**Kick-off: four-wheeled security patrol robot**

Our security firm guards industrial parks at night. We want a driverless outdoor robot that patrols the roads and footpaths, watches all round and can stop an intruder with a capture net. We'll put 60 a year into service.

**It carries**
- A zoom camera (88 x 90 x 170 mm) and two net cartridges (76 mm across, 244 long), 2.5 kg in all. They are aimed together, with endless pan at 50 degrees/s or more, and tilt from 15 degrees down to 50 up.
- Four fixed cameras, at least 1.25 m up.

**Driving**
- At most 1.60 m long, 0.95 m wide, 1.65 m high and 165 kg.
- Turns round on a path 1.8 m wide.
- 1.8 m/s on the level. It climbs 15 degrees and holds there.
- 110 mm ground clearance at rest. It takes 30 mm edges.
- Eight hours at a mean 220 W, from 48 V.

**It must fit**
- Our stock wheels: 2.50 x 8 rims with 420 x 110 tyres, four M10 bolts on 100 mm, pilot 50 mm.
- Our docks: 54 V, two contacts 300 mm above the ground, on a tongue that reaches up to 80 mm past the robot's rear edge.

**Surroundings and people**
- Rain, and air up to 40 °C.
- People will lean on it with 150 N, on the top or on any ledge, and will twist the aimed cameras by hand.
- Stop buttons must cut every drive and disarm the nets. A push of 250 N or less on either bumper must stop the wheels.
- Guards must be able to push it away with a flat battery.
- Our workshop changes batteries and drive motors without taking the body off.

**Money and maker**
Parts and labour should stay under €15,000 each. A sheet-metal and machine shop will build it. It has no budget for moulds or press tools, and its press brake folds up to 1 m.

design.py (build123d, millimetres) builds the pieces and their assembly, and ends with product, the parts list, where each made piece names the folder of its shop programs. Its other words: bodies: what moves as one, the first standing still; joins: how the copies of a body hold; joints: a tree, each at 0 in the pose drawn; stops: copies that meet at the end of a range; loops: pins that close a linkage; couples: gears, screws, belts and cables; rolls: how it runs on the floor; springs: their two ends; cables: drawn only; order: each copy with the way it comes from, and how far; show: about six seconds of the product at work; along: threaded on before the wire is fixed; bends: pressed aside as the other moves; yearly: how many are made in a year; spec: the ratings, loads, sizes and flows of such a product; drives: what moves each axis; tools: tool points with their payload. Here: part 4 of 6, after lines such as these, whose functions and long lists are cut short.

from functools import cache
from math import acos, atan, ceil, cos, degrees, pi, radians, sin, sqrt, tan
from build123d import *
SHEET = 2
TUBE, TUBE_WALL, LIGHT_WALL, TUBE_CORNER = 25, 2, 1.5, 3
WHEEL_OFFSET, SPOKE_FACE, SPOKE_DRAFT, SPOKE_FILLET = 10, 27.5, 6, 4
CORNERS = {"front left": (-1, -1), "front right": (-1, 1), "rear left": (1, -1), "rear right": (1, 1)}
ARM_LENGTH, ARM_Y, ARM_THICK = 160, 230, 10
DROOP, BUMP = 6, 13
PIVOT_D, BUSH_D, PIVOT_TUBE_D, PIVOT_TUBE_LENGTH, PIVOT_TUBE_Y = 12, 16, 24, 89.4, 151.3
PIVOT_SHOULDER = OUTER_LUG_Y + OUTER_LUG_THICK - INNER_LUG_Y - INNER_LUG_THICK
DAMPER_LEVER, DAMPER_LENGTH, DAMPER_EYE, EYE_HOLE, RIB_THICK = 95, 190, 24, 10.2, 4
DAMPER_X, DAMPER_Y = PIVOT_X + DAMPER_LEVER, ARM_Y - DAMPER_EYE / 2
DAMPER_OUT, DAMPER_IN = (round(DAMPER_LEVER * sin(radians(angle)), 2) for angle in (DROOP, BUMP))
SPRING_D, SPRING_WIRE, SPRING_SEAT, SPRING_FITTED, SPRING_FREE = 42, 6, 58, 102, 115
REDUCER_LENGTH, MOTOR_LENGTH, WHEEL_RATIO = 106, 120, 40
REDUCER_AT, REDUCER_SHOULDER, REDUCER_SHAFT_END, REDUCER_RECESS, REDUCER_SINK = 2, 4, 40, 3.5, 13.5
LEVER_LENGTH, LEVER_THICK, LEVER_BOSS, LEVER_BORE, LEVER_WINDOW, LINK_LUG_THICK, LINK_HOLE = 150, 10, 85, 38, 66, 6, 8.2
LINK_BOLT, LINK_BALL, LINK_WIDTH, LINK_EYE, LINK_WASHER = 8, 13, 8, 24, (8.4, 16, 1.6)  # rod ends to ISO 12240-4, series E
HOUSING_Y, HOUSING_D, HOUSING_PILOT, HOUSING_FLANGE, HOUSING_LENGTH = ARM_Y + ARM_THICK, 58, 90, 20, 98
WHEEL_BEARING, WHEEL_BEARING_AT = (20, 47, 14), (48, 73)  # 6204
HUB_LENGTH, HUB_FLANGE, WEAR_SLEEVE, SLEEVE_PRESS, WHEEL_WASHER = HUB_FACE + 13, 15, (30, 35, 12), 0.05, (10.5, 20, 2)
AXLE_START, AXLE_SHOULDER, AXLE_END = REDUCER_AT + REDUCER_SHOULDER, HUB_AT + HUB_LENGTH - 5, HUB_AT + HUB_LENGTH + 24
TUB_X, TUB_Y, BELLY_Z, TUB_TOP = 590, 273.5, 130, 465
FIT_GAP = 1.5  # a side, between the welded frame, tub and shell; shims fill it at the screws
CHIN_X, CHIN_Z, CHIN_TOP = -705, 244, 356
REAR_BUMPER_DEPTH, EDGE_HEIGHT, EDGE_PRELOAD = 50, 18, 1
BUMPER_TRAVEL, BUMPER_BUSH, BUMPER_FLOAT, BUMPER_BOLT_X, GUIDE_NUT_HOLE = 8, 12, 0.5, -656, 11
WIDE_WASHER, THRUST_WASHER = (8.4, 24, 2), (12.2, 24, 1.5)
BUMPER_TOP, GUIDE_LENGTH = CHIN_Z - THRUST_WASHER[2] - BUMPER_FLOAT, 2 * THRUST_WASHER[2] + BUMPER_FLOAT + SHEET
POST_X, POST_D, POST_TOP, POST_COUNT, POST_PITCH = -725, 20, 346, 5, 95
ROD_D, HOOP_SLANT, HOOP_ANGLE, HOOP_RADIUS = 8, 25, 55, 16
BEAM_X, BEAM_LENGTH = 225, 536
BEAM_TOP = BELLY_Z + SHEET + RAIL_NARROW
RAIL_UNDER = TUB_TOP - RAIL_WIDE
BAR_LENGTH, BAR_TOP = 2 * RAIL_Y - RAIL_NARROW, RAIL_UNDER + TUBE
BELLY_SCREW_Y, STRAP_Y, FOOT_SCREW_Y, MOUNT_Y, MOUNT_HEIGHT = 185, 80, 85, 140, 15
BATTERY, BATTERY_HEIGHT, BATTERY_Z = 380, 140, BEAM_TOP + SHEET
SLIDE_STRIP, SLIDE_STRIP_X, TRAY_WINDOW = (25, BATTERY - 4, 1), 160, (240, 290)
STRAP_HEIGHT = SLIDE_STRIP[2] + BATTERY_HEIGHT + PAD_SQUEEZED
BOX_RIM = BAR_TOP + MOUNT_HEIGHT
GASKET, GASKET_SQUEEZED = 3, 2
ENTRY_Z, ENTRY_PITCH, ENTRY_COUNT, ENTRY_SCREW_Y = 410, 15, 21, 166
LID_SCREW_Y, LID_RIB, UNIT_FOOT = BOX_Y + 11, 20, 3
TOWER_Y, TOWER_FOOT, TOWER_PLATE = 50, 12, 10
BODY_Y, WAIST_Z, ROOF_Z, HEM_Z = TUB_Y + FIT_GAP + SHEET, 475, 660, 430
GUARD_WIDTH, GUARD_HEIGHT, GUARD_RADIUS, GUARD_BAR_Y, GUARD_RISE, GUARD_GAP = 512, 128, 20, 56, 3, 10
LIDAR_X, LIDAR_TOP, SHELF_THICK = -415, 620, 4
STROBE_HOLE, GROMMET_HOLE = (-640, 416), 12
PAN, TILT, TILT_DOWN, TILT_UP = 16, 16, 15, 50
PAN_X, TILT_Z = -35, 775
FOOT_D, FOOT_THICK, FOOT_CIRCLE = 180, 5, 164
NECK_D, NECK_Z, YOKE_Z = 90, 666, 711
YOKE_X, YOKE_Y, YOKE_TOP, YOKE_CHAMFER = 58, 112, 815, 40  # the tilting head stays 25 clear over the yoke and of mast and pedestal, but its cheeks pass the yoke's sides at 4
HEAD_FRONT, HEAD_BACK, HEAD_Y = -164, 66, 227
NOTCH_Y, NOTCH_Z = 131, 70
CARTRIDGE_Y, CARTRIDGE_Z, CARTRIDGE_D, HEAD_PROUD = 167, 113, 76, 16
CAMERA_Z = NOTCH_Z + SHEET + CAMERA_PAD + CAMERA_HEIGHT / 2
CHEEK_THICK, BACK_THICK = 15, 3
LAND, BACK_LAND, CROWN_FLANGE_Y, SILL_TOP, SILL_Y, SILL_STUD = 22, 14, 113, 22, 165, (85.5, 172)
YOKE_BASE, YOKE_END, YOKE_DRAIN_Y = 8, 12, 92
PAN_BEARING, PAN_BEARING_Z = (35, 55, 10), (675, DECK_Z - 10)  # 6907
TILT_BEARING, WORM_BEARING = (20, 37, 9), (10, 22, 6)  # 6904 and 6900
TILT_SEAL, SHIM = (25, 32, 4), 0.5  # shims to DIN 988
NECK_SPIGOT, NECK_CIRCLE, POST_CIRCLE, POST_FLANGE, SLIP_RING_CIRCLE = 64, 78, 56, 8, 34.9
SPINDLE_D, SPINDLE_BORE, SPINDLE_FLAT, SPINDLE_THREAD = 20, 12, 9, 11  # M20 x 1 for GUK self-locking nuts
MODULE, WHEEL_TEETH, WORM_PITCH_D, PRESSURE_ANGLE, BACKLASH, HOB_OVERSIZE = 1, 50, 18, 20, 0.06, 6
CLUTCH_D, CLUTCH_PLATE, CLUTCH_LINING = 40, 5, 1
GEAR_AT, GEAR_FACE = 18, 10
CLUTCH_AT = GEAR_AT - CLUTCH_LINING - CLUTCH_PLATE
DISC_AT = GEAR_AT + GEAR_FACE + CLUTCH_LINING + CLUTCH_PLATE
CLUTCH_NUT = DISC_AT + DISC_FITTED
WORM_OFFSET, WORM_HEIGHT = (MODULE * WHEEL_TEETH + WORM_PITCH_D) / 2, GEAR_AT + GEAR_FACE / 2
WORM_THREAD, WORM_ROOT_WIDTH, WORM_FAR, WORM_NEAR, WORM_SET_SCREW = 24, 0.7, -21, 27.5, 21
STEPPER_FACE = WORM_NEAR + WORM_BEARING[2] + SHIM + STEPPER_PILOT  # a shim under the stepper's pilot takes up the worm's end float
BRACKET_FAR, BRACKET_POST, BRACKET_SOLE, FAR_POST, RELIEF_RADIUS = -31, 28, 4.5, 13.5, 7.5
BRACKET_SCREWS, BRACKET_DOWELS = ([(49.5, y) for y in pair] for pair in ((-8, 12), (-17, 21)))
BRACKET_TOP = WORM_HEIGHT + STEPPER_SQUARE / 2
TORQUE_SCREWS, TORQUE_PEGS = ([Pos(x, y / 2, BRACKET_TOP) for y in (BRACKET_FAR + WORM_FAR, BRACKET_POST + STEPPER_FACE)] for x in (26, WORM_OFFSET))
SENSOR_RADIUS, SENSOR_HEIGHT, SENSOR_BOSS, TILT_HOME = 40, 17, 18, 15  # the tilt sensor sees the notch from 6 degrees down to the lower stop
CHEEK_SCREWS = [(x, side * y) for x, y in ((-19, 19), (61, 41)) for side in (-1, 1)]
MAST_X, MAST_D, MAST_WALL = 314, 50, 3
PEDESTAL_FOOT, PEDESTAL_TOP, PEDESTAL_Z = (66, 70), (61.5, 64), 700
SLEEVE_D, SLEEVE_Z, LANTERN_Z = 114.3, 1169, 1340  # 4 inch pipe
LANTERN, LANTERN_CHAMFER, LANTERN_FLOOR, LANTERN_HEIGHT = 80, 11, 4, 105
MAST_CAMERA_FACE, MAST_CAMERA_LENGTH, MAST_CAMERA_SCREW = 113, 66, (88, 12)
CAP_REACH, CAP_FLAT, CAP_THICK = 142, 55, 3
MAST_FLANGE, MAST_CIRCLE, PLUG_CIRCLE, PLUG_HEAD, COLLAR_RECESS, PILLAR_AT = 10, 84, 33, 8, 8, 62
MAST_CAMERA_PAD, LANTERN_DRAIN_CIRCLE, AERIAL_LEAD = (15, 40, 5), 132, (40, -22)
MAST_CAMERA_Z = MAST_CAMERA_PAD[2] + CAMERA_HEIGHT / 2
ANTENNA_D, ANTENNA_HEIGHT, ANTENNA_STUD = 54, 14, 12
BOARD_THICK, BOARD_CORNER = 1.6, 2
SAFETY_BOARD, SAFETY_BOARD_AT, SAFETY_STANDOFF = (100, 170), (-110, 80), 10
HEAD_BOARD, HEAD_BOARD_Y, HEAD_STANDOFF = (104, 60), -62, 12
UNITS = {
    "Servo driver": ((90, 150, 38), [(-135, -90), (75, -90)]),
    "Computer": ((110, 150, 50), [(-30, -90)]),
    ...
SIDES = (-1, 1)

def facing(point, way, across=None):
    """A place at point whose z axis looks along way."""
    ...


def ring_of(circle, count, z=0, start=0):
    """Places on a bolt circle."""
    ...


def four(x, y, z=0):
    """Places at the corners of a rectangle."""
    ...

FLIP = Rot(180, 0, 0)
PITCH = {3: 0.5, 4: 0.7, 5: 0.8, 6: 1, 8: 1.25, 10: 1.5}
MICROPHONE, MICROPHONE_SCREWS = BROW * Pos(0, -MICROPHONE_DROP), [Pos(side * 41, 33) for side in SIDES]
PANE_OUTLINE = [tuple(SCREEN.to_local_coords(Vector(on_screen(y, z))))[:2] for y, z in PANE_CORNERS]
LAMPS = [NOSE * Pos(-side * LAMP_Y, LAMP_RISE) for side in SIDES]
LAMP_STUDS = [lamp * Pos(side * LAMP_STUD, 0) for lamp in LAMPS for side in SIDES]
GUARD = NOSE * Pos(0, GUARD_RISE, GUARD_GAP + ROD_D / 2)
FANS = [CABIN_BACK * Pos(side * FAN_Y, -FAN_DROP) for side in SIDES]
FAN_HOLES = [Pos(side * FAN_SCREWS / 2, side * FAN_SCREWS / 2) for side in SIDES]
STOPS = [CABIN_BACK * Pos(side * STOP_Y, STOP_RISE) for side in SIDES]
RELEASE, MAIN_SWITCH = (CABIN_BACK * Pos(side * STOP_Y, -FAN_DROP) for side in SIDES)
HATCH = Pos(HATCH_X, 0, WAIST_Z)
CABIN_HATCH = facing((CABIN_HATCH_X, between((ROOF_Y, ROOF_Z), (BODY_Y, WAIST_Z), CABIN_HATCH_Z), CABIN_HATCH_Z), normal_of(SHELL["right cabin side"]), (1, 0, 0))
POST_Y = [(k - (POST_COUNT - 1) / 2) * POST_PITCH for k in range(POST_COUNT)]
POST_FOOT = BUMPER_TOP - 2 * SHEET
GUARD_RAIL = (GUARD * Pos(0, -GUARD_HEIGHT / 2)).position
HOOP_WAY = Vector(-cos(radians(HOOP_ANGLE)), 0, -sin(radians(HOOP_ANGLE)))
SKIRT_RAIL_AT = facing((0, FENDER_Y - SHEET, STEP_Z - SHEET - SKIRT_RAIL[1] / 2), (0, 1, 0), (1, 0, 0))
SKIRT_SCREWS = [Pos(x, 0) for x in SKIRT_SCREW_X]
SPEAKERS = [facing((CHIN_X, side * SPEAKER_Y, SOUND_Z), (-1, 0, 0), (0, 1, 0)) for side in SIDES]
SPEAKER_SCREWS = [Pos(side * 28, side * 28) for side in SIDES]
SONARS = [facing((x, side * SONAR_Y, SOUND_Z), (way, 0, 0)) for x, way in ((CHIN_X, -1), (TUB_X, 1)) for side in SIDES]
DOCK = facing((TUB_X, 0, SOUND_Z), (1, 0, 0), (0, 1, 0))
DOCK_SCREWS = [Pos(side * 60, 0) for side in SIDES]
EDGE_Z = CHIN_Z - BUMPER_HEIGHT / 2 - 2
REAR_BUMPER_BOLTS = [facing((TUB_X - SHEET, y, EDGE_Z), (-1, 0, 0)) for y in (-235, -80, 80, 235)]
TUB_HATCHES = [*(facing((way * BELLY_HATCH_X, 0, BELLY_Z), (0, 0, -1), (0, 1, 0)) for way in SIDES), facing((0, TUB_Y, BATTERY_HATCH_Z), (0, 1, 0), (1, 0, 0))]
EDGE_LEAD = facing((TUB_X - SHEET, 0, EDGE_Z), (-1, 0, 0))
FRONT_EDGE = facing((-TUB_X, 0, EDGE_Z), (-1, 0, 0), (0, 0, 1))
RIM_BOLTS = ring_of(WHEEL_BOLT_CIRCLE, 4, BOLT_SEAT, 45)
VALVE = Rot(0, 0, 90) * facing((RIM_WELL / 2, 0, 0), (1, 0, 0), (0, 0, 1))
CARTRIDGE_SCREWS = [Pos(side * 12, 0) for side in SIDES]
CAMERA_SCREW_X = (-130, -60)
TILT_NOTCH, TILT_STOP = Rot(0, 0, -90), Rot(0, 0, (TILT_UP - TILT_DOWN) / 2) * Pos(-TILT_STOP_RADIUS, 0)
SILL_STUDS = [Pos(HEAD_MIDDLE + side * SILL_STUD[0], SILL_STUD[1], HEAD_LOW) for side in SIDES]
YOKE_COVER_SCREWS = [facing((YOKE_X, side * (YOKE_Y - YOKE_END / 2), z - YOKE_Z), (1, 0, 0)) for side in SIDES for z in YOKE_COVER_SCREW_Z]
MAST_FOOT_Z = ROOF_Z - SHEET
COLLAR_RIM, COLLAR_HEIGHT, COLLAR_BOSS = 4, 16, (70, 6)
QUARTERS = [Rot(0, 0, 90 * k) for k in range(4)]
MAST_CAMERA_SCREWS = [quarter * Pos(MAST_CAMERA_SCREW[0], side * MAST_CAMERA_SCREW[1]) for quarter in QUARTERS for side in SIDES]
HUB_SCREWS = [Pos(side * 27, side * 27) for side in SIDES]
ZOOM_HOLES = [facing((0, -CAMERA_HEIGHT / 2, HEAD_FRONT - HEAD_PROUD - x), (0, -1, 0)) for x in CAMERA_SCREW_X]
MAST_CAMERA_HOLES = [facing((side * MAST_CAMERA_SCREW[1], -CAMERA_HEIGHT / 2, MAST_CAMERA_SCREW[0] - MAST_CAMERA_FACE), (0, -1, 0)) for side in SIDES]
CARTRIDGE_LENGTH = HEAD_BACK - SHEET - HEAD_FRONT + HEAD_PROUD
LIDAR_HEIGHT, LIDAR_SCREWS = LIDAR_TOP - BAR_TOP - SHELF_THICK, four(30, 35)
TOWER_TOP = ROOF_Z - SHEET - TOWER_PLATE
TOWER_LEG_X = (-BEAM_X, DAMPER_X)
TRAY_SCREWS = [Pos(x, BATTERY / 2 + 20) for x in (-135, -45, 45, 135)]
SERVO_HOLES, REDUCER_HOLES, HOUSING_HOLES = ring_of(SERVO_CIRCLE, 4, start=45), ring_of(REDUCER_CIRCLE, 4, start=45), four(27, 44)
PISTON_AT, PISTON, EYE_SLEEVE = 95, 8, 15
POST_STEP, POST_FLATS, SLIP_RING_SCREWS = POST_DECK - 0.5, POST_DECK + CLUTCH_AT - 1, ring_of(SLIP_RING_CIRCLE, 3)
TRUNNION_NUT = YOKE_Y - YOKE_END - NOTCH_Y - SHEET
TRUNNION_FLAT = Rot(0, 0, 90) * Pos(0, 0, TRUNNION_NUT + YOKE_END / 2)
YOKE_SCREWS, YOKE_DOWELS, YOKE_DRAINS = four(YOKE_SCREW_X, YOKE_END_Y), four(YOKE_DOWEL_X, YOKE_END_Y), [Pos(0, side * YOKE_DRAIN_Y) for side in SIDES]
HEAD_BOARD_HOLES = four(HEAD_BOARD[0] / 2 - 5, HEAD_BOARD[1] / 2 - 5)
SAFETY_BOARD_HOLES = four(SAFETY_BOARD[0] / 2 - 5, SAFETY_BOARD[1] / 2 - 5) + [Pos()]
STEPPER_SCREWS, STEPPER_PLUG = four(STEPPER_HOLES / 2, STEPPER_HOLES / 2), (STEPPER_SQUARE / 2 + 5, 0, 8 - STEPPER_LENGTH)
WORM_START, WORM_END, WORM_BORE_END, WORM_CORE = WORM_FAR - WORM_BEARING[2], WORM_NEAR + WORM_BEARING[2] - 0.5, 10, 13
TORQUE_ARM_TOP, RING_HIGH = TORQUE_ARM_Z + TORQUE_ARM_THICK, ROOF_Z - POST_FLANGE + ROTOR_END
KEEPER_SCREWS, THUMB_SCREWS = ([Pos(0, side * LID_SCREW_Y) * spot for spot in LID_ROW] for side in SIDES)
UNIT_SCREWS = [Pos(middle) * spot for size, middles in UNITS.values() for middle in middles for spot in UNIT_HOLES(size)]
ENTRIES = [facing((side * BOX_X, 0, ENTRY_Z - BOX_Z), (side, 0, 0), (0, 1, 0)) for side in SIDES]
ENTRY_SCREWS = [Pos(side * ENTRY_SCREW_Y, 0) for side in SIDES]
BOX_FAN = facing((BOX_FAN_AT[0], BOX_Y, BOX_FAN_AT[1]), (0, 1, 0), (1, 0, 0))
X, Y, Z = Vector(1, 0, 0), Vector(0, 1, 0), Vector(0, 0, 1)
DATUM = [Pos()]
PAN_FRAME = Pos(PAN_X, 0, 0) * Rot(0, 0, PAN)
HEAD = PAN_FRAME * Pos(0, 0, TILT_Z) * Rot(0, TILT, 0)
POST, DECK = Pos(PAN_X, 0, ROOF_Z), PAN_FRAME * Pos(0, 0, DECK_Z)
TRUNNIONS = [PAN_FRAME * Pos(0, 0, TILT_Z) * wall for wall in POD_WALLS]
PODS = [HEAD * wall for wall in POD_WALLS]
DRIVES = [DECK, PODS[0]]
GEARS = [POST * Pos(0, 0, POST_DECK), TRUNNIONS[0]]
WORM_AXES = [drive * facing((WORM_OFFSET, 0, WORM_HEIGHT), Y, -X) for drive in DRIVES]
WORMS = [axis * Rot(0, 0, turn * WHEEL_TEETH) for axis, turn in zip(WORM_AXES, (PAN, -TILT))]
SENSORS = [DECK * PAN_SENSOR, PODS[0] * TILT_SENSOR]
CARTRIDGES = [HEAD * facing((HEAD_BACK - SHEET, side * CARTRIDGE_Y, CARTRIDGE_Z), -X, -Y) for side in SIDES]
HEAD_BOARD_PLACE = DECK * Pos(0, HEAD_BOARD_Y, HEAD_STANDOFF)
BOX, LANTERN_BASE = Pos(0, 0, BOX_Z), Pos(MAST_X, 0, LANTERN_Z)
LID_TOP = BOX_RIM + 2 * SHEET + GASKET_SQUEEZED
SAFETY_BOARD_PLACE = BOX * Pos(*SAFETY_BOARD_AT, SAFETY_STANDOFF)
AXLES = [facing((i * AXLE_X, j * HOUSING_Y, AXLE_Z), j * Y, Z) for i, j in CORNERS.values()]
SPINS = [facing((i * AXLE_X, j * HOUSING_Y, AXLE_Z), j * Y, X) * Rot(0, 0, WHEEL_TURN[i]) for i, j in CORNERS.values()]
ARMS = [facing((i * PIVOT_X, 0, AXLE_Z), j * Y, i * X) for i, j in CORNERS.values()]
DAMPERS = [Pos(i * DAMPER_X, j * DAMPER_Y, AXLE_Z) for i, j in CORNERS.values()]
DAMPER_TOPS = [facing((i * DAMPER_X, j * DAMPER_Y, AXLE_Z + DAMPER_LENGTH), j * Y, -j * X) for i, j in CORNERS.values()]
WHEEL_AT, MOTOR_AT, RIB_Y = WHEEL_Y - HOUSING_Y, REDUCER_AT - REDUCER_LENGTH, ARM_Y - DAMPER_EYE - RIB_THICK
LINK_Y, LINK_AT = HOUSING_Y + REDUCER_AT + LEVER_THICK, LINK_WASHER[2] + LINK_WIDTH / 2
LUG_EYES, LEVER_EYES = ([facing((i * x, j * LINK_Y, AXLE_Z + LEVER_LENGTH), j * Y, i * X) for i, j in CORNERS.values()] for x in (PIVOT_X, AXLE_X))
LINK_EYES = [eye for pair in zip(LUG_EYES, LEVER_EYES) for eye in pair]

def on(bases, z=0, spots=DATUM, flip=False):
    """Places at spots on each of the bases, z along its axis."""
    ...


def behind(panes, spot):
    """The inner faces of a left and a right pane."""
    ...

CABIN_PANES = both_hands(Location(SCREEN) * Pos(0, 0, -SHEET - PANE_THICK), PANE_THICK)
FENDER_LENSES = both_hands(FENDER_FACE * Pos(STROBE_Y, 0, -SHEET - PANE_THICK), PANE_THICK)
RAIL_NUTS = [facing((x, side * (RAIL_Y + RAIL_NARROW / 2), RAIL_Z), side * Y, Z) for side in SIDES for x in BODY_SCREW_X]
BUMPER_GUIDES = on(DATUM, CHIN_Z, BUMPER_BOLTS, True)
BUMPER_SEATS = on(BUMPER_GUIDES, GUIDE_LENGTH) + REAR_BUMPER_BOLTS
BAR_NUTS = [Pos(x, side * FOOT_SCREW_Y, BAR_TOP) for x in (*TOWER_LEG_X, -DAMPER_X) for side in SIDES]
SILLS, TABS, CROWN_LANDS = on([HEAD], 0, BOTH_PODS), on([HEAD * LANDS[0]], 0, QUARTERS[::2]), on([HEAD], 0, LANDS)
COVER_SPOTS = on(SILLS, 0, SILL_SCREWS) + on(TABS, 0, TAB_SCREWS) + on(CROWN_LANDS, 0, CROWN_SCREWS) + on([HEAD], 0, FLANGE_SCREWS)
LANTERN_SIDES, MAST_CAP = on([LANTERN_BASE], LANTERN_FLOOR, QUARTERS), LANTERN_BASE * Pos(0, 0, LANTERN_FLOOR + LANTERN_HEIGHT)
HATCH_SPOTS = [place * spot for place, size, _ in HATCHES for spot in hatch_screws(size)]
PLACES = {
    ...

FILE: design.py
    "Housing screw": on(AXLES, HOUSING_FLANGE, HOUSING_HOLES),
    "Draw bolt": on(SPINS, AXLE_END),
    "Torque lever": on(AXLES, REDUCER_AT),
    "Link rod": on(LUG_EYES, LINK_AT),
    "Link ball": on(LINK_EYES, LINK_AT),
    "Link washer": LINK_EYES,
    "Lug bolt": on(LUG_EYES, LINK_AT + LINK_WIDTH / 2),
    "Lever bolt": on(LEVER_EYES, LINK_AT + LINK_WIDTH / 2),
    "Link nut": on(LUG_EYES, spots=[Pos(0, 0, -LINK_LUG_THICK), Pos(ARM_LENGTH, 0, -LEVER_THICK)], flip=True),
    "Reducer screw": on(AXLES, REDUCER_AT + LEVER_THICK, REDUCER_HOLES),
    "Reducer case": on(AXLES, REDUCER_AT),
    "Reducer output": on(SPINS, REDUCER_AT),
    "Reducer input": on(AXLES, REDUCER_AT),
    "Wheel motor": on(AXLES, MOTOR_AT),
    "Wheel rotor": on(AXLES, MOTOR_AT),
    "Motor screw": on(AXLES, MOTOR_AT - 8, SERVO_HOLES, True),
    "Rim": on(SPINS, WHEEL_AT),
    "Tyre": on(SPINS, WHEEL_AT),
    "Tyre valve": on(SPINS, WHEEL_AT, [VALVE]),
    "Wheel washer": on(SPINS, WHEEL_AT, RIM_BOLTS),
    "Wheel bolt": on(SPINS, WHEEL_AT + WHEEL_WASHER[2], RIM_BOLTS),
    "Hub cap": on(SPINS, WHEEL_AT + SPOKE_FACE),

    "Tub pan": DATUM,
    "Tub side left": DATUM,
    "Tub side right": DATUM,
    "Tub gasket": TUB_HATCHES,
    "Tub hatch": on(TUB_HATCHES, GASKET_SQUEEZED),
    "Blind grommet": on(ARMS, TUB_Y),
    "Guard post": [Pos(POST_X, y, POST_FOOT) for y in POST_Y],
    "Hoop": [facing(GUARD_RAIL + y * Y + ROD_D / 2 * HOOP_WAY, -Y, HOOP_WAY) for y in POST_Y],
    "Belly screw": on(four(BEAM_X, BELLY_SCREW_Y, BELLY_Z), flip=True),
    "Front bumper": DATUM,
    "Rear bumper": DATUM,
    "Bumper bush": BUMPER_GUIDES,
    "Guide nut": BUMPER_GUIDES,
    "Thrust washer": BUMPER_GUIDES + on(BUMPER_GUIDES, GUIDE_LENGTH - THRUST_WASHER[2]),
    "Bumper washer": BUMPER_SEATS,
    "Bumper bolt": on(BUMPER_SEATS, WIDE_WASHER[2]),
    "Bumper nut": on(REAR_BUMPER_BOLTS, -2 * SHEET, flip=True),
    "Safety edge": [facing((TUB_X + REAR_BUMPER_DEPTH, 0, EDGE_Z), X, Z), FRONT_EDGE],
    "Edge grommet": [EDGE_LEAD],
    "Speaker": on(SPEAKERS, -SHEET),
    "Speaker screw": on(SPEAKERS, 0, SPEAKER_SCREWS),
    "Sonar": on(SONARS, -SHEET),
    "Dock contacts": [DOCK],
    "Dock screw": on([DOCK], -SHEET, DOCK_SCREWS, True),

    "Battery tray": [Pos(0, 0, BEAM_TOP)],
    "Slide strip": [Pos(side * SLIDE_STRIP_X, 0, BATTERY_Z) for side in SIDES],
    "Battery": [Pos(0, 0, BATTERY_Z + SLIDE_STRIP[2])],
    "Battery strap": on(QUARTERS[::2], BATTERY_Z, [Pos(0, side * STRAP_Y) for side in SIDES]),
    "Battery pad": on(QUARTERS[::2], BATTERY_Z + STRAP_HEIGHT, [Pos(BATTERY / 2 - 17, side * STRAP_Y) for side in SIDES]),
    "Battery stop": [Pos(0, 0, BATTERY_Z)],
    "Tray nut": on(DATUM, BEAM_TOP, TRAY_SCREWS, True),
    "Tray screw": on(DATUM, BATTERY_Z + SHEET, TRAY_SCREWS),
    "Cable clip": [Pos(-DAMPER_X, side * (ENTRY_COUNT / 2 - 2) * ENTRY_PITCH, RAIL_UNDER) for side in SIDES],
    "Strap screw": four(BEAM_X, STRAP_Y, BATTERY_Z + SHEET),
    "Rubber mount": four(BEAM_X, MOUNT_Y, BAR_TOP),
    "Mount screw": four(BEAM_X, MOUNT_Y, BOX_RIM + SHEET),
    "Electrical box": [BOX],
    **{name: [BOX * Pos(*middle, SHEET) for middle in middles] for name, (_, middles) in UNITS.items()},
    "Unit nut": on([BOX], 0, UNIT_SCREWS, True),
    "Unit screw": on([BOX], SHEET + UNIT_FOOT, UNIT_SCREWS),
    "Standoff": on([SAFETY_BOARD_PLACE], -SAFETY_STANDOFF, SAFETY_BOARD_HOLES),
    "Safety board": [SAFETY_BOARD_PLACE],
    "Board screw": on([SAFETY_BOARD_PLACE], BOARD_THICK, SAFETY_BOARD_HOLES) + on([HEAD_BOARD_PLACE], BOARD_THICK, HEAD_BOARD_HOLES),
    "Cable entry": on([BOX], 0, ENTRIES),
    "Entry screw": on(on([BOX], 0, ENTRIES), -SHEET, ENTRY_SCREWS, True),
    "Box gasket": [Pos(0, 0, BOX_RIM + SHEET)],
    "Box lid": [Pos(0, 0, BOX_RIM + SHEET + GASKET_SQUEEZED)],
    "Lid boss": on(DATUM, BOX_RIM, THUMB_SCREWS),
    "Keeper boss": on(DATUM, BOX_RIM, KEEPER_SCREWS),
    "Lid keeper": [Pos(0, -LID_SCREW_Y, LID_TOP)],
    "Lid screw": on(DATUM, LID_TOP + SHEET, KEEPER_SCREWS),
    "Thumb screw": on(DATUM, LID_TOP, THUMB_SCREWS),
    "Tower foot": [Pos(x, 0, BAR_TOP) for x in TOWER_LEG_X],
    "Tower leg": [Pos(x, side * TOWER_Y, (BAR_TOP + TOWER_FOOT + TOWER_TOP - TUBE) / 2) for x in TOWER_LEG_X for side in SIDES],
    "Tower bar": [facing((sum(TOWER_LEG_X) / 2, side * TOWER_Y, TOWER_TOP - TUBE / 2), X, Y) for side in SIDES],
    "Head plate": [Pos(PAN_X, 0, TOWER_TOP)],
    "Mast plate": [Pos(MAST_X, 0, TOWER_TOP)],
    "Tower screw": on(BAR_NUTS[:4], TOWER_FOOT),
    "Lidar shelf": [Pos(LIDAR_X, 0, BAR_TOP)],
    "Lidar": [Pos(LIDAR_X, 0, BAR_TOP + SHELF_THICK)],
    "Lidar screw": on([Pos(LIDAR_X, 0, BAR_TOP)], 0, LIDAR_SCREWS, True),
    "Shelf screw": on(BAR_NUTS[4:], SHELF_THICK),

    "Visor rib": DATUM,
    **dict.fromkeys(["Roof", "Bonnet"] + [f"{name} {hand}" for name in ("Body side", "Screen panel", "Fender top", "Front valance", "Rear valance")
                                          for hand in ("left", "right")], DATUM),
    "Pedestal half": on([Pos(MAST_X, 0)], ROOF_Z, QUARTERS[::2]),
    "Pedestal top": [Pos(MAST_X, 0, PEDESTAL_Z - SHEET)],
    "Cabin pane": CABIN_PANES,
    "Radio antenna": behind(CABIN_PANES, Pos(sum(map(Vector, PANE_OUTLINE), Vector()) / 4)),
    "Microphone": on([MICROPHONE], -SHEET, QUARTERS[2:3], True),
    "Brow screw": on([MICROPHONE], 0, MICROPHONE_SCREWS),
    "Lamp": on(LAMPS, -SHEET),
    "Lamp lens": on(LAMPS, -SHEET),
    "Lamp stud": on(LAMP_STUDS, flip=True),
    "Lamp nut": on(LAMP_STUDS, -SHEET - 3, flip=True),
    "Guard ring": [GUARD],
    "Guard bar": [GUARD * Pos(side * GUARD_BAR_Y, 0) * Rot(90, 0, 0) for side in SIDES],
    "Stop button": STOPS,
    "Main switch": [MAIN_SWITCH],
    "Release button": [RELEASE],
    "Panel nut": on([*STOPS, MAIN_SWITCH, RELEASE], -SHEET, flip=True),
    "Fan": on([*FANS, BOX * BOX_FAN], -SHEET),
    "Fan screw": on([*FANS, BOX * BOX_FAN], 0, FAN_HOLES),
    "Hatch boss": on(HATCH_SPOTS, -SHEET),
    "Cabin gasket": [CABIN_HATCH],
    "Cabin hatch": on([CABIN_HATCH], GASKET_SQUEEZED),
    "Hatch gasket": [HATCH],
    "Hatch": on([HATCH], GASKET_SQUEEZED),
    "Hatch screw": on(HATCH_SPOTS, GASKET_SQUEEZED + SHEET),
    "Skirt": DATUM,
    "Battery skirt": DATUM,
    "Skirt rail": [SKIRT_RAIL_AT],
    "Skirt nut": on([SKIRT_RAIL_AT], -SHEET, SKIRT_SCREWS, True),
    "Skirt screw": on([SKIRT_RAIL_AT], SHEET, SKIRT_SCREWS),
    "Fender wall": [Pos(), Pos(0, 2 * BODY_Y + SHEET)],
    "Fender lens": FENDER_LENSES,
    "Strobe": behind(FENDER_LENSES, Pos()),
    "Strobe grommet": [facing((STROBE_HOLE[0], side * (BODY_Y + SHEET), STROBE_HOLE[1]), side * Y) for side in SIDES],
    "Body shim": RAIL_NUTS + on(RAIL_NUTS, FIT_GAP + SHEET, QUARTERS[2:3]),
    "Body screw": on(RAIL_NUTS, 3 * SHEET + 2 * FIT_GAP),
    "Mast grommet": [Pos(MAST_X, 0, PEDESTAL_Z)],

    "Head foot": [POST],
    "Foot screw": on([POST], FOOT_THICK, ring_of(FOOT_CIRCLE, 8)),
    "Pan post": [POST],
    "Post screw": on([POST], FOOT_THICK, ring_of(POST_CIRCLE, 4, start=45)),
    "Slip ring": on([POST], -POST_FLANGE),
    "Slip ring rotor": on([PAN_FRAME], ROOF_Z - POST_FLANGE),
    "Slip ring screw": on([POST], -POST_FLANGE - 2, SLIP_RING_SCREWS, True),
    "Neck": on([PAN_FRAME], NECK_Z),
    "Pan seal": on([PAN_FRAME], NECK_Z + 8, flip=True),
    "Pan bearing outer": [Pos(PAN_X, 0, z) for z in PAN_BEARING_Z],
    "Pan bearing inner": [Pos(PAN_X, 0, z) for z in PAN_BEARING_Z],
    "Pan spacer": [Pos(PAN_X, 0, PAN_BEARING_Z[0] + PAN_BEARING[2])],
    "Yoke base": [DECK],
    "Neck screw": on([DECK], 0, ring_of(NECK_CIRCLE, 4, start=45)),
    "Yoke end": on(TRUNNIONS, 0, [TRUNNION_FLAT], True),
    "Yoke dowel": on([DECK], -YOKE_BASE, YOKE_DOWELS),
    "Yoke screw": on([DECK], -YOKE_BASE, YOKE_SCREWS, True),
    "Yoke cover": on([PAN_FRAME], YOKE_Z, QUARTERS[::2]),
    "Seam strip": on([PAN_FRAME], YOKE_TOP - SHEET),
    "Yoke cover screw": on(on([PAN_FRAME], YOKE_Z, QUARTERS[::2]), 0, YOKE_COVER_SCREWS),
    "Board pillar": on([HEAD_BOARD_PLACE], -HEAD_STANDOFF, HEAD_BOARD_HOLES),
    "Head board": [HEAD_BOARD_PLACE],
    "Clutch spacer": GEARS[:1],
    "Worm wheel": on(GEARS, WORM_HEIGHT),
    "Clutch plate": on([GEARS[0], GEARS[1] * TILT_NOTCH], spots=[Pos(0, 0, CLUTCH_AT), Pos(0, 0, DISC_AT - CLUTCH_PLATE)]),
    "Clutch lining": on(GEARS, GEAR_AT, [Pos(0, 0, -CLUTCH_LINING), Pos(0, 0, GEAR_FACE)]),
    "Disc spring": on(GEARS, DISC_AT),
    "Clutch nut": on(GEARS, CLUTCH_NUT),
    "Spindle nut": on(TRUNNIONS, TRUNNION_NUT, flip=True),
    "Worm bracket": DRIVES,
    "Pan bracket screw": on(DRIVES[:1], BRACKET_SOLE, [Pos(spot) for spot in BRACKET_SCREWS]),
    "Tilt bracket screw": on(DRIVES[1:], BRACKET_SOLE, [Pos(spot) for spot in BRACKET_SCREWS]),
    "Bracket dowel": on(DRIVES, BRACKET_SOLE - 12, [Pos(spot) for spot in BRACKET_DOWELS]),
    "Worm": WORMS,
    "Worm shim": on(WORM_AXES, WORM_NEAR + WORM_BEARING[2]),
    "Worm set screw": on(WORMS, WORM_SET_SCREW, [facing((6, 0, 0), X)]),
    "Worm bearing outer": on(WORM_AXES, spots=[Pos(0, 0, WORM_START), Pos(0, 0, WORM_NEAR)]),
    "Worm bearing inner": on(WORM_AXES, spots=[Pos(0, 0, WORM_START), Pos(0, 0, WORM_NEAR)]),
    "Stepper": on(WORM_AXES, STEPPER_FACE, flip=True),
    "Stepper rotor": on(WORMS, STEPPER_FACE, flip=True),
    "Stepper screw": on(WORM_AXES, BRACKET_POST, STEPPER_SCREWS, True),
    "Torque tube": [DECK],
    "Torque tube screw": on([DECK], TORQUE_ARM_TOP - BRACKET_TOP, TORQUE_SCREWS),
    "Home sensor": SENSORS,
    "Sensor screw": on(SENSORS, SENSOR_BOSS),
    "Trunnion": TRUNNIONS,
    "Trunnion set screw": on(on(TRUNNIONS, 0, [TRUNNION_FLAT]), 0, [facing((SPINDLE_FLAT + 12, 0, 0), X)]),
    "Tilt shim": on(TRUNNIONS, TRUNNION_NUT + YOKE_END),
    "Tilt spacer": on(TRUNNIONS, TRUNNION_NUT + YOKE_END + SHIM),
    "Tilt stop screw": [PODS[0] * TILT_STOP],
    "Tilt cheek": on(PODS, -SHEET),
    "Cheek screw": on(PODS, 0, [Pos(spot) for spot in CHEEK_SCREWS]),
    "Tilt bearing outer": on(PODS, -SHEET - TILT_BEARING[2]),
    "Tilt bearing inner": on(PODS, -SHEET - TILT_BEARING[2]),
    "Tilt seal": on(PODS, 4 - SHEET - CHEEK_THICK, flip=True),
    **dict.fromkeys(["Head tray", "Head crown", "Head cover left", "Head cover right"], [HEAD]),
    "Head face": [HEAD * facing((HEAD_FRONT, 0, 0), X, Y)],
    "Head back": [HEAD * facing((HEAD_BACK - SHEET, 0, 0), X, Y)],
    "Pod sill": SILLS,
    "Sill stud": on(SILLS, 0, SILL_STUDS),
    "Sill nut": on(SILLS, 2 * SHEET, SILL_STUDS),
    "Cover tab": TABS,
    "Cover land": on([HEAD * Pos(HEAD_BACK - SHEET - BACK_LAND / 2, 0)], 0, QUARTERS[::2]),
    "Crown land": CROWN_LANDS,
    "Cover nut": on(COVER_SPOTS, -2 * SHEET, flip=True),
    "Cover screw": COVER_SPOTS,
    "Camera pad": on([HEAD], NOTCH_Z + SHEET),
    "Zoom camera": [HEAD * facing((HEAD_FRONT - HEAD_PROUD, 0, CAMERA_Z), -X, -Y)],
    "Zoom screw": on([HEAD], NOTCH_Z, [Pos(x, 0) for x in CAMERA_SCREW_X], True),
    "Cartridge cup": CARTRIDGES,
    "Cartridge seal": on(CARTRIDGES, CARTRIDGE_LENGTH - HEAD_PROUD - SHEET, flip=True),
    "Net cartridge": CARTRIDGES,
    "Cartridge cap": on(CARTRIDGES, CARTRIDGE_LENGTH - 2),
    "Cartridge screw": on(CARTRIDGES, -BACK_THICK, CARTRIDGE_SCREWS, True),

    "Mast flange": [Pos(MAST_X, 0, MAST_FOOT_Z)],
    "Mast screw": on([Pos(MAST_X, 0, MAST_FOOT_Z)], MAST_FLANGE, ring_of(MAST_CIRCLE, 6)),
    "Mast tube": [Pos(MAST_X, 0, MAST_FOOT_Z + 3)],
    "Mast plug": [Pos(MAST_X, 0, SLEEVE_Z + COLLAR_RECESS - PLUG_HEAD)],
    "Mast collar": [Pos(MAST_X, 0, SLEEVE_Z)],
    "Collar screw": on([Pos(MAST_X, 0, SLEEVE_Z)], COLLAR_HEIGHT, ring_of(PLUG_CIRCLE, 4)),
    "Mast sleeve": [Pos(MAST_X, 0, SLEEVE_Z + COLLAR_RIM)],
    "Lantern floor": [LANTERN_BASE],
    "Lantern wall": LANTERN_SIDES,
    "Mast camera pad": on(LANTERN_SIDES, 0, [Pos(MAST_CAMERA_SCREW[0], 0)]),
    "Mast camera": on(LANTERN_SIDES, MAST_CAMERA_Z, [facing((MAST_CAMERA_FACE, 0, 0), X, Y)]),
    "Camera seal": on(LANTERN_SIDES, MAST_CAMERA_Z, [facing((LANTERN - SHEET, 0, 0), -X, Y)]) + [HEAD * facing((HEAD_FRONT + SHEET, 0, CAMERA_Z), X, Y)],
    "Mast camera screw": on([LANTERN_BASE], 0, MAST_CAMERA_SCREWS, True),
    "Camera switch": on([LANTERN_BASE], LANTERN_FLOOR),

    "Switch screw": on([LANTERN_BASE], LANTERN_FLOOR + 2, HUB_SCREWS),
    "Cap pillar": on([LANTERN_BASE], LANTERN_FLOOR, four(PILLAR_AT, PILLAR_AT)),
    "Pillar screw": on([LANTERN_BASE], 0, four(PILLAR_AT, PILLAR_AT), True) + on([MAST_CAP], CAP_THICK, four(PILLAR_AT, PILLAR_AT)),
    "Mast cap": [MAST_CAP],
    "Cap gasket": on([MAST_CAP], -GASKET),
    "Satellite antenna": on([MAST_CAP], CAP_THICK),
    "Antenna nut": on([MAST_CAP], flip=True),
    "Antenna grommet": on([LANTERN_BASE], LANTERN_FLOOR, [Pos(AERIAL_LEAD)]),
}


def placed(name, piece):
    return [place * piece for place in PLACES[name]]


def copies(*names):
    return [f"{name}-{k + 1}" for name in names for k in range(len(PLACES[name]))]


def share(k, count, *names):
    """The copies that belong to the k-th of count like units."""
    return [copy for name in names for n, copy in enumerate(copies(name)) if n * count // len(PLACES[name]) == k]


def place_of(copy):
    name, _, number = copy.rpartition("-")
    return PLACES[name][int(number) - 1]


def point(place, *local):
    return (place * Pos(*local)).position


def way_of(place, local=Z):
    return point(place, *local) - place.position


# ---------------------------------------------------------------- what each piece is

WHITE, NAVY, BLACK, DARK = "#f4f4f0 paint", "#101830 paint", "black paint", "black plastic"
SHEET_ALLOY, BAR_ALLOY, STEEL = "aluminium 5052-H32", "aluminium 6061-T6", "mild steel S235"
MADE = [
    (STEEL, BLACK, ["Cross beam", "Battery rail", "Frame post", "Top rail", "Box bar", "Damper bar", "Inner pivot lug", "Outer pivot lug", "Damper lug",
                    "Link lug", "Front bumper", "Guard post", "Hoop", "Guard ring", "Guard bar"]),
    ("structural steel S355", "dark grey paint", ["Arm plate", "Pivot tube", "Arm rib"]),
    (STEEL, "zinc steel", ["Battery strap", "Battery stop"]),
    ("alloy steel 42CrMo4", "zinc steel", ["Axle"]),
    ("alloy steel 42CrMo4", "blackened steel", ["Worm"]),
    ("free-cutting steel 11SMnPb30", "blackened steel", ["Bearing spacer"]),
    ("stainless steel 303", "stainless steel", ["Pan post", "Pan spacer", "Clutch spacer", "Trunnion", "Tilt spacer"]),
    ("stainless steel 304", "stainless steel", ["Clutch plate"]),
    (BAR_ALLOY, "aluminium", ["Axle housing", "Housing spacer", "Neck", "Worm bracket", "Tower foot", "Head plate", "Mast plate", "Lidar shelf", "Camera pad",
                              "Torque lever"]),
    ("aluminium 7075-T6", BLACK, ["Wheel hub"]),
    (BAR_ALLOY, BLACK, ["Yoke base", "Yoke end", "Tilt cheek"]),
    (BAR_ALLOY, BLACK, ["Mast flange", "Mast plug", "Mast collar"]),
    (BAR_ALLOY, "aluminium", ["Tower leg", "Tower bar"]),
    (BAR_ALLOY, BLACK, ["Mast tube", "Mast sleeve"]),
    (SHEET_ALLOY, "aluminium", ["Battery tray", "Electrical box", "Box lid", "Lid keeper", "Body shim"]),
    (SHEET_ALLOY, BLACK, ["Tub pan", "Tub side left", "Tub side right", "Tub hatch", "Rear bumper", "Yoke cover", "Seam strip", "Lantern floor", "Lantern wall",
                          "Mast camera pad", "Mast cap"]),
    (SHEET_ALLOY, WHITE, ["Roof", "Bonnet", "Body side left", "Body side right", "Screen panel left", "Screen panel right", "Pedestal half", "Pedestal top", "Hatch",
                          "Head foot", "Head tray", "Head crown", "Head face", "Head back", "Head cover left", "Head cover right", "Cover tab",
                          "Cover land", "Crown land", "Pod sill", "Cabin hatch", "Visor rib"]),
    (SHEET_ALLOY, NAVY, ["Fender top left", "Fender top right", "Front valance left", "Front valance right", "Rear valance left", "Rear valance right",
                         "Skirt", "Battery skirt", "Skirt rail", "Fender wall"]),
    ("PC", "#0b0f1c plastic", ["Cabin pane", "Fender lens"]),
    ("PA12", DARK, ["Hub cap", "Cartridge cup", "Torque tube"]),
    ("rubber EPDM", "black rubber", ["Splash shield"]),
    ("foam", "black foam", ["Box gasket", "Hatch gasket", "Tub gasket", "Cabin gasket", "Battery pad", "Cap gasket", "Camera seal", "Cartridge seal"]),
    ("FR4", "green plastic", ["Safety board", "Head board"])]

STANDARD = {
    "ISO4762 M3x6": ["Board screw", "Switch screw"], "ISO4762 M3x8": ["Slip ring screw"], "ISO4762 M3x12": ["Stepper screw"], "ISO4762 M3x25": ["Sensor screw"],
    "ISO4762 M3x16": ["Torque tube screw"],
    "ISO4762 M5x12": ["Lidar screw", "Pan bracket screw"], "ISO4762 M5x16": ["Tilt bracket screw"], "ISO4762 M5x20": ["Motor screw", "Collar screw"],
    "ISO4762 M6x8": ["Mount screw"], "ISO4762 M6x16": ["Strap screw", "Shelf screw"], "ISO4762 M6x20": ["Mast screw"], "ISO4762 M6x25": ["Tower screw"],
    "ISO4762 M8x20": ["Bumper bolt"], "ISO4762 M8x25": ["Tilt stop screw"], "ISO4762 M10x40": ["Lower damper bolt"], "ISO4762 M10x45": ["Upper damper bolt"],
    "ISO4762 M6x30": ["Housing screw"], "ISO4762 M6x120": ["Draw bolt"], "ISO4017 M8x25": ["Lug bolt"], "ISO4017 M8x30": ["Lever bolt"],
    "ISO7089 M8": ["Link washer"], "ISO4035 M12x1": ["Antenna nut"], "ISO7380 M4x6": ["Lid screw", "Hatch screw"],
    "ISO7380 M4x8": ["Unit screw", "Entry screw", "Dock screw", "Cover screw", "Tray screw", "Skirt screw", "Brow screw"],
    "ISO7380 M4x10": ["Fan screw"], "ISO7380 M4x12": ["Cheek screw"], "STANDOFF M4x4": ["Lid boss", "Hatch boss"], "STANDOFF M4x6": ["Keeper boss"],
    "ISO7380 M5x12": ["Cartridge screw"], "ISO7380 M5x16": ["Foot screw", "Zoom screw"], "ISO7380 M6x16": ["Belly screw"], "ISO7380 M6x20": ["Body screw"],
    "ISO10642 M4x16": ["Neck screw"], "ISO10642 M5x12": ["Post screw"], "ISO10642 M6x20": ["Reducer screw"], "ISO4026 M3x4": ["Worm set screw"],
    "ISO4026 M6x12": ["Trunnion set screw"], "ISO10511 M4": ["Lamp nut", "Sill nut"], "ISO7040 M8": ["Bumper nut", "Link nut"], "ISO7040 M10": ["Damper nut"],
    "ISO7040 M16": ["Axle nut"], "ISO7089 M16": ["Axle washer"], "ISO2338 4x12": ["Bracket dowel"], "ISO2338 4x16": ["Yoke dowel"],
    "CLINCH M4": ["Tray nut", "Cover nut", "Unit nut", "Skirt nut"], "STANDOFF M3x10": ["Standoff"], "STUD M4x12": ["Lamp stud", "Sill stud"],
    "BEARING 6204": ["Wheel bearing outer", "Wheel bearing inner"], "BEARING 6900": ["Worm bearing outer", "Worm bearing inner"]}
BLACK_STANDARD = {
    "ISO4762 M5x16": ["Mast camera screw"], "ISO4762 M10x30": ["Wheel bolt"], "ISO7089 M10": ["Wheel washer"], "ISO7380 M4x8": ["Speaker screw"],
    "ISO7380 M4x10": ["Yoke cover screw", "Pillar screw"], "ISO7380 M5x20": ["Yoke screw"]}


def thread(spots, d, depth, male=False, pitch=None):
    return [{"male": male, "d": d, "pitch": pitch or PITCH[d], "from": spot.position, "to": point(spot, 0, 0, -depth)} for spot in spots]


def bought(name, finish, material, grams, threads=(), **more):
    return {"bought": name, "finish": finish, "material": material, "grams": grams, "threads": list(threads), **more}


REDUCER = "planetary reducer PLE080 40:1 for a 60 mm servo, 110 N m rated, 176 N m for short times, IP65"
SERVO = "brushless servo motor 60 mm 48 V 400 W, 3000 rpm rated and 4000 at most, with 1024-line encoder and 1.3 N m spring brake 24 V 7 W, IP65"
COILOVER = f"coil-over damper {DAMPER_LENGTH} mm, spring 34 N/mm, {SPRING_FREE} mm free and {SPRING_FITTED} mm at ride height"
LINK_ROD = f"link rod {ARM_LENGTH} mm: two maintenance-free rod ends 8 mm, 5 kN, in an aluminium turnbuckle"
STEPPER = "stepper motor NEMA 17, 60 mm, 1.5 A, 0.7 N m"
SLIP_RING = "capsule slip ring 22 mm, 12 ways of 2 A, for Ethernet, with two drive lugs"
WORK_LAMP, CARTRIDGE = "LED lamp 24 V 12 W, flush, IP67", "capture-net cartridge, sealed unit with keyed tail and 24 V release"
BOUGHT = {
    "Rivet nut": bought("rivet nut M6, flush head", "zinc steel", "steel", 4, thread(DATUM, 6, 14)),
    "Guide nut": bought("rivet nut M8, flush head", "zinc steel", "steel", 6, thread(DATUM, 8, 16)),
    "Link rod": bought(LINK_ROD, "zinc steel", "steel", 95),
    "Link ball": bought(LINK_ROD, "chrome", "steel", 4),
    "Pivot bush": bought("flanged bronze bush ISO 4379 12 x 16 x 20", "bronze", "bronze", 17),
    "Pivot screw": bought("shoulder screw ISO 7379 12 x 100, M10", "zinc steel", "steel", 115, thread([Pos(0, 0, -PIVOT_SHOULDER)], 10, 16, True)),
    "Damper body": bought(COILOVER, BLACK, "steel", 260),
    "Damper rod": bought(COILOVER, "chrome", "steel", 160),
    "Eye sleeve": bought(COILOVER, "steel", "steel", 18),
    "Spring": bought(COILOVER, "yellow paint", "spring steel", 250),
    "Circlip": bought("circlip DIN 472 47 x 1.75", "blackened steel", "spring steel", 7, flexible=True),
    "Axle seal": bought("lip seal 35 x 47 x 7", "black rubber", "rubber NBR", 10),
    "Wear sleeve": bought("seal wear sleeve 30 x 35 x 12, stainless, hardened to 52 HRC and plunge-ground", "stainless steel", "stainless steel 420", 24),
    "Pan seal": bought("lip seal 40 x 55 x 7", "black rubber", "rubber NBR", 12),
    "Tilt seal": bought("lip seal 25 x 32 x 4", "black rubber", "rubber NBR", 3),
    "Hub key": bought("parallel key DIN 6885 A 6 x 6 x 32", "steel", "steel", 8),
    "Reducer case": bought(REDUCER, "aluminium", "steel", 1650, thread(REDUCER_HOLES, 6, 12) + thread(on(DATUM, -REDUCER_LENGTH, SERVO_HOLES, True), 5, 14)),
    "Reducer output": bought(REDUCER, "steel", "steel", 680, thread([Pos(0, 0, REDUCER_SHAFT_END)], 6, 16)),
    "Reducer input": bought(REDUCER, "steel", "steel", 270),
    "Wheel motor": bought(SERVO, BLACK, "aluminium", 1250),
    "Wheel rotor": bought(SERVO, "steel", "steel", 350),
    "Rim": bought("tubeless alloy wheel 2.50 x 8, 4 x 100, offset 10, die-cast A356-T6 with machined bolt seats, rated 200 kg", "aluminium", "aluminium", 1350),
    "Tyre": bought("tubeless tyre 4.00-8", "black rubber", "rubber NR", 2200),
    "Tyre valve": bought("snap-in tyre valve PVR70, angled", "black rubber", "rubber EPDM", 8),
    "Safety edge": bought("safety edge 24 x 18 x 530, normally closed, opening at 3 mm and 35 N under a 20 mm bar, self-adhesive", "black rubber", "rubber EPDM", 150),
    "Edge grommet": bought("cable grommet for a 12 mm hole, 4 mm grip", "black rubber", "rubber EPDM", 1),
    "Antenna grommet": bought("sealing grommet for a 3 mm cable and a 12 mm hole, 4 mm grip", "black rubber", "rubber EPDM", 1),
    "Strobe grommet": bought("cable grommet for a 12 mm hole, 7.5 mm grip", "black rubber", "rubber EPDM", 1),
    "Mast grommet": bought("pipe grommet for a 56 mm hole, 50 mm bore, 2 mm grip", "black rubber", "rubber EPDM", 4),
    "Blind grommet": bought("blind grommet for a 22 mm hole, 2 mm grip", "black rubber", "rubber EPDM", 3),
    "Cable clip": bought("four-way cable clip, self-adhesive", DARK, "PA6", 12),
    "Speaker": bought("loudspeaker 8 ohm 15 W, waterproof", DARK, "ABS", 160, thread(SPEAKER_SCREWS, 4, 8)),
    "Sonar": bought("ultrasonic sensor 5 V in a bonded holder, IP67", DARK, "ABS", 20),
    "Dock contacts": bought("charging contact plate, two poles, 60 V 20 A", "copper", "PA6-GF30", 190, thread(on(DATUM, 0, DOCK_SCREWS, True), 4, 8)),
    "Battery": bought("LiFePO4 battery 48 V 50 Ah with 80 A fuse, BMS protection and thermistor, 50 A, 75 A peak, with coulomb counter and CAN port, "
                      "in an IP65 case with two handles and touch-proof sockets", "#2a4f8f paint", "steel", 37500),
    "Slide strip": bought("nylon slide strip 25 x 1, self-adhesive", "white plastic", "PA6", 11),
    "Bumper bush": bought("spacer ring 8.2 x 12 x 5.5", "stainless steel", "stainless steel 304", 3),
    "Thrust washer": bought("self-lubricating thrust washer 12 x 24 x 1.5", DARK, "PA6", 1),
    "Bumper washer": bought("wide washer ISO 7093 8.4 x 24 x 2", "stainless steel", "stainless steel 304", 6),
    "Rubber mount": bought("anti-vibration mount 20 x 15, M6 male and female", "black rubber", "steel", 16,
                           thread(DATUM, 6, 12, True) + thread([Pos(0, 0, MOUNT_HEIGHT)], 6, 8)),
    **{name: bought(what, finish, "aluminium", grams) for name, what, finish, grams in (
        ("Servo driver", "dual servo driver 48 V, 2 x 15 A, 35 A peak, CAN, with 24 V logic supply, limit inputs and two-channel safe torque off", "dark grey paint", 600),
        ("Computer", "fanless computer 12 V 30 W with inertial unit, satellite receiver and amplifier", BLACK, 900),
        ("Router", "4G and Wi-Fi router 12 V 8 W with PoE ports", "grey paint", 260),
        ("Converter 24 V", "DC converter 48 V to 24 V 10 A", "aluminium", 300),
        ("Converter 12 V", "DC converter 48 V to 12 V 10 A", "aluminium", 300),
        ("Converter 5 V", "DC converter 48 V to 5 V 3 A", DARK, 50),
        ("Charge diode", "ideal-diode module 60 V 30 A with 25 A fuse", "aluminium", 90),
        ("Contactor", "DC contactor 100 A, 24 V coil, with mirror contact", DARK, 280),
        ("Precharge relay", "precharge relay module 60 V with 47 ohm 50 W resistor, 24 V coil", DARK, 70),
        ("Standby battery", "LiFePO4 standby battery 24 V 1.5 Ah with its own charger, BMS protection and thermistor", "#2a4f8f paint", 420),
        ("Fuse block", "fuse block 58 V with minus bar, fuses 40 A, 7.5 A, 5 A and 2 A", DARK, 170))},
    "Cable entry": bought(f"split cable entry frame for leads with plugs, {ENTRY_COUNT} slit grommets, with its own gasket, IP65", "grey plastic", "PA6-GF30", 100,
                          thread(on(DATUM, 0, ENTRY_SCREWS, True), 4, 8)),
    "Thumb screw": bought("knurled thumb screw DIN 464 M4 x 6", "zinc steel", "steel", 8, thread(DATUM, 4, 6, True)),
    "Lidar": bought("outdoor lidar 12 V 8 W, 270 degrees, IP67", DARK, "aluminium", 1100, thread(on(DATUM, 0, LIDAR_SCREWS, True), 5, 10)),
    "Radio antenna": bought("self-adhesive 4G and Wi-Fi antenna", DARK, "ABS", 20),
    "Satellite antenna": bought("screw-mount GNSS antenna with base gasket, IP67", DARK, "ABS", 90, thread(DATUM, ANTENNA_STUD, ANTENNA_STUD, True, 1)),
    "Microphone": bought("microphone module with two M4 inserts, waterproof", DARK, "ABS", 20, thread(on(DATUM, 6, MICROPHONE_SCREWS), 4, 6)),
    "Strobe": bought("LED strobe module 24 V 3 W, self-adhesive, IP67", "blue plastic", "PC", 40),
    "Lamp": bought(WORK_LAMP, "dark grey paint", "aluminium", 330),
    "Lamp lens": bought(WORK_LAMP, "#aab2b0 plastic", "PC", 60),
    "Stop button": bought("emergency stop button 22 mm, two normally closed contacts, 24 V 3 A", "red plastic", "PA6-GF30", 50, thread(DATUM, 22, 12, True, 1)),
    "Main switch": bought("battery isolator switch 22 mm, 60 V 50 A", DARK, "PA6-GF30", 80, thread(DATUM, 22, 12, True, 1)),
    "Release button": bought("flush push button 22 mm, normally open, spring return, 24 V 3 A", "blue plastic", "PA6-GF30", 35, thread(DATUM, 22, 12, True, 1)),
    "Panel nut": bought("panel ring nut M22 x 1", DARK, "PA6-GF30", 3, thread([FLIP], 22, 5, pitch=1)),
    "Fan": bought("fan 80 mm 24 V 2 W with foam filter and M4 inserts", DARK, "PBT-GF30", 90, thread(FAN_HOLES, 4, 12)),
    "Slip ring": bought(SLIP_RING, DARK, "PA6-GF30", 25),
    "Slip ring rotor": bought(SLIP_RING, DARK, "PA6-GF30", 10),
    "Pan bearing outer": bought("ball bearing 6907-2RS 35 x 55 x 10", "steel", "steel", 48),
    "Pan bearing inner": bought("ball bearing 6907-2RS 35 x 55 x 10", "steel", "steel", 26),
    "Tilt bearing outer": bought("ball bearing 6904-2RS 20 x 37 x 9", "steel", "steel", 24),
    "Tilt bearing inner": bought("ball bearing 6904-2RS 20 x 37 x 9", "steel", "steel", 12),
    **{name: bought("self-locking slotted nut GUK M20 x 1", "zinc steel", "steel", 25, thread([FLIP], SPINDLE_D, 9.6, pitch=1)) for name in ("Spindle nut", "Clutch nut")},
    "Worm wheel": bought("stock throated worm wheel, module 1, 50 teeth, for a right-hand single-start worm of 18 mm pitch diameter, 10 wide, bore 20 H7",
                         "bronze", "phosphor bronze", 145),
    "Worm shim": bought("shim ring DIN 988 16 x 22 x 0.5", "steel", "steel", 0.7),
    "Tilt shim": bought("shim ring DIN 988 20 x 28 x 0.5", "stainless steel", "stainless steel 304", 1),
    "Clutch lining": bought("friction washer 40 x 20.4 x 1 for running in grease", "brown plastic", "phenolic laminate", 2),
    "Disc spring": bought("disc spring DIN 2093 A 40, 40 x 20.4 x 2.25", "blackened steel", "spring steel", 16),
    "Board pillar": bought("hexagon pillar M3 x 12, male and female", "brass", "brass", 3, thread(DATUM, 3, 6, True) + thread([Pos(0, 0, HEAD_STANDOFF)], 3, 7)),
    "Cap pillar": bought(f"hexagon pillar M4 x {LANTERN_HEIGHT}, female", "aluminium", "aluminium", 14, thread([FLIP, Pos(0, 0, LANTERN_HEIGHT)], 4, 12)),
    "Stepper": bought(STEPPER, BLACK, "steel", 290, thread(STEPPER_SCREWS, 3, 5)),
    "Stepper rotor": bought(STEPPER, "steel", "steel", 80),
    "Home sensor": bought("reflective optical sensor 5 V", DARK, "PBT-GF30", 4),
    "Zoom camera": bought("30x zoom network camera 24 V 10 W with infrared lamps, IP66", DARK, "aluminium", 1100, thread(ZOOM_HOLES, 5, 10)),
    "Mast camera": bought("fixed network camera, PoE 4 W, IP66", DARK, "aluminium", 350, thread(MAST_CAMERA_HOLES, 5, 10)),
    "Camera switch": bought("five-port Ethernet switch 48 V 20 W, PoE in and out, potted, with M8 sockets and base gasket, IP67", "grey plastic", "ABS", 90),
    "Net cartridge": bought(CARTRIDGE, DARK, "aluminium", 690, thread(on(DATUM, 0, CARTRIDGE_SCREWS, True), 5, 12)),
    "Cartridge cap": bought(CARTRIDGE, "#e0d650 plastic", "PP", 10)}

PIECES = {
    **{name: {"folder": name.lower().replace(" ", "_"), "material": material, "finish": finish} for material, finish, names in MADE for name in names},
    **{name: {"bought": size} for size, names in STANDARD.items() for name in names},
    **{name: {"bought": size, "finish": "black zinc steel"} for size, names in BLACK_STANDARD.items() for name in names},
    **BOUGHT}

# ---------------------------------------------------------------- bodies, joints and drives

WORM_PARTS = ("Worm", "Worm set screw", "Worm bearing inner", "Stepper rotor")
DRIVE_PARTS = ("Worm bracket", "Bracket dowel", "Worm bearing outer", "Worm shim", "Stepper", "Stepper screw", "Home sensor", "Sensor screw")
CLUTCH_PARTS = ("Worm wheel", "Clutch plate", "Clutch lining", "Disc spring", "Clutch nut")
# A clutch slips only under overload, so its wheel is listed with its spindle
BODIES = {
    "frame": copies("Cross beam"),
    "bumper": copies("Front bumper", "Guard post", "Hoop", "Guard ring", "Guard bar"),
    "yoke": copies("Neck", "Pan seal", "Pan bearing outer", "Slip ring rotor", "Yoke base", "Neck screw", "Yoke end", "Yoke dowel", "Yoke screw", "Yoke cover",
                   "Seam strip", "Yoke cover screw", "Board pillar", "Head board", "Trunnion", "Trunnion set screw", "Tilt shim", "Tilt spacer", "Tilt bearing inner")
    + share(0, 2, *DRIVE_PARTS) + share(1, 2, *CLUTCH_PARTS) + copies("Spindle nut", "Pan bracket screw", "Torque tube", "Torque tube screw")
    + copies("Board screw")[5:],
    "head": copies("Head tray", "Head crown", "Head face", "Head back", "Head cover left", "Head cover right", "Cover tab", "Cover land", "Crown land", "Cover nut",
                   "Cover screw", "Pod sill", "Sill stud", "Sill nut", "Cartridge cup", "Tilt stop screw", "Tilt cheek",
                   "Cheek screw", "Tilt bearing outer", "Tilt seal", "Camera pad", "Zoom camera", "Zoom screw", "Net cartridge", "Cartridge cap", "Cartridge screw")
    + share(1, 2, *DRIVE_PARTS) + copies("Tilt bracket screw", "Cartridge seal") + ["Camera seal-5"],
    "pan worm": share(0, 2, *WORM_PARTS),
    "tilt worm": share(1, 2, *WORM_PARTS)}


def hinge(name, base, body, at, axis, **more):
    return {"name": name, "type": "hinge", "on": base, "moves": body, "at": at, "axis": axis, **more}


JOINTS = [
    hinge("pan", "frame", "yoke", (PAN_X, 0, PAN_BEARING_Z[1]), Z),
    hinge("tilt", "yoke", "head", HEAD.position, way_of(HEAD, Y), range=[-TILT_DOWN - TILT, TILT_UP - TILT]),
    hinge("pan worm", "yoke", "pan worm", WORM_AXES[0].position, way_of(WORM_AXES[0])),
    hinge("tilt worm", "head", "tilt worm", WORM_AXES[1].position, way_of(WORM_AXES[1])),
    {"name": "bumper", "type": "slide", "on": "frame", "moves": "bumper", "at": (BUMPER_BOLT_X, 0, CHIN_Z), "axis": X, "range": [0, BUMPER_TRAVEL], "holds_by": "load"}]
COUPLES = [
    {"follows": "pan worm", "drive": "pan", "ratio": WHEEL_TEETH, "between": ["Worm-1", "Worm wheel-1"]},
    {"follows": "tilt worm", "drive": "tilt", "ratio": -WHEEL_TEETH, "between": ["Worm-2", "Worm wheel-2"]}]
# Steppers: 0.45 N m running and 0.7 holding, through 50:1 at a third's efficiency (greased, friction 0.1); the worms lock themselves.
# At the rated torque the throated wheels bear 170 MPa.
MOTORS = [{"joint": name, "by": [f"Stepper-{n}", f"Stepper rotor-{n}"], "rated": 7.5, "peak": 11, "speed": speed} for n, name, speed in ((1, "pan", 60), (2, "tilt", 40))]
END_STOPS = [{"joint": "bumper", "at": end, "between": ["Front bumper-1", "Bumper bush-1"]} for end in (0, BUMPER_TRAVEL)]
END_STOPS += [{"joint": "tilt", "at": end - TILT, "between": ["Tilt stop screw-1", "Yoke end-1"]} for end in (-TILT_DOWN, TILT_UP)]
LOOPS, SPRINGS = [], []
for k, (corner, (i, j)) in enumerate(CORNERS.items()):
    n, eye = k + 1, DAMPERS[k]
    arm, gearmotor, torque_link, wheel, rotor, rod, damper = (f"{corner} {part}" for part in ("arm", "gearmotor", "link", "wheel", "rotor", "damper rod", "damper"))
    BODIES[arm] = share(k, 4, "Arm plate", "Pivot tube", "Arm rib", "Pivot bush", "Lower damper bolt", "Axle housing", "Wheel bearing outer", "Circlip", "Axle seal",
                        "Housing spacer", "Splash shield", "Housing screw") + share(2 * k, 8, "Eye sleeve")
    BODIES[gearmotor] = (share(k, 4, "Reducer case", "Wheel motor", "Motor screw", "Torque lever", "Reducer screw", "Lever bolt")
                         + share(2 * k + 1, 8, "Link ball", "Link washer", "Link nut"))
    BODIES[torque_link] = share(k, 4, "Link rod")
    BODIES[wheel] = share(k, 4, "Axle", "Wheel bearing inner", "Bearing spacer", "Hub key", "Wheel hub", "Wear sleeve", "Axle washer", "Axle nut", "Draw bolt",
                          "Reducer output", "Rim", "Tyre", "Tyre valve", "Wheel washer", "Wheel bolt", "Hub cap")
    BODIES[rotor] = share(k, 4, "Wheel rotor", "Reducer input")
    BODIES[rod] = share(k, 4, "Damper rod")
    BODIES[damper] = share(k, 4, "Damper body", "Spring")
    # The ground moves the arm against its coil spring, which carries 440 N at ride height.
    JOINTS += [
        hinge(arm, "frame", arm, point(ARMS[k], 0, 0, PIVOT_TUBE_Y + PIVOT_TUBE_LENGTH / 2), -i * Y, range=[-DROOP, BUMP], holds_by="load"),
        hinge(gearmotor, arm, gearmotor, point(AXLES[k], 0, 0, WHEEL_BEARING_AT[1]), -Y),
        hinge(torque_link, "frame", torque_link, point(LUG_EYES[k], 0, 0, LINK_AT), -i * Y),
        hinge(wheel, gearmotor, wheel, point(AXLES[k], 0, 0, WHEEL_AT), -Y),
        hinge(rotor, gearmotor, rotor, point(AXLES[k], 0, 0, MOTOR_AT), -Y),
        hinge(rod, "frame", rod, DAMPER_TOPS[k].position, Y),
        {"name": damper, "type": "slide", "on": rod, "moves": damper, "at": point(eye, 0, 0, PISTON_AT), "axis": Z, "range": [-DAMPER_OUT, DAMPER_IN]}]
    LOOPS += [{"between": [damper, arm], "at": eye.position, "axis": Y}, {"between": [torque_link, gearmotor], "at": point(LEVER_EYES[k], 0, 0, LINK_AT), "axis": Y}]
    END_STOPS += [{"joint": arm, "at": angle, "between": [f"Damper body-{n}", f"Damper rod-{n}"]} for angle in (-DROOP, BUMP)]
    SPRINGS.append({"copy": f"Spring-{n}", "from": [damper, point(eye, 0, 0, SPRING_SEAT)], "to": [rod, point(eye, 0, 0, SPRING_SEAT + SPRING_FITTED)]})
    COUPLES.append({"follows": rotor, "drive": wheel, "ratio": WHEEL_RATIO, "between": [f"Reducer input-{n}", f"Reducer output-{n}"], "unit": True})
    MOTORS.append({"joint": wheel, "by": [f"Wheel motor-{n}", f"Wheel rotor-{n}"], "rated": 46, "peak": 139, "speed": 550, "brake": True})


# ---------------------------------------------------------------- joins

def joined(kind, many, few):
    """Joins each of many to the one of few that it belongs to; either is a piece's name or a list of copies."""
    many, few = (copies(names) if isinstance(names, str) else names for names in (many, few))
    return [[copy, few[n * len(few) // len(many)], kind] for n, copy in enumerate(many)]


def hands(name):
    return [f"{name} left-1", f"{name} right-1"]


RIVET_NUTS, COVER_NUTS = copies("Rivet nut"), copies("Cover nut")
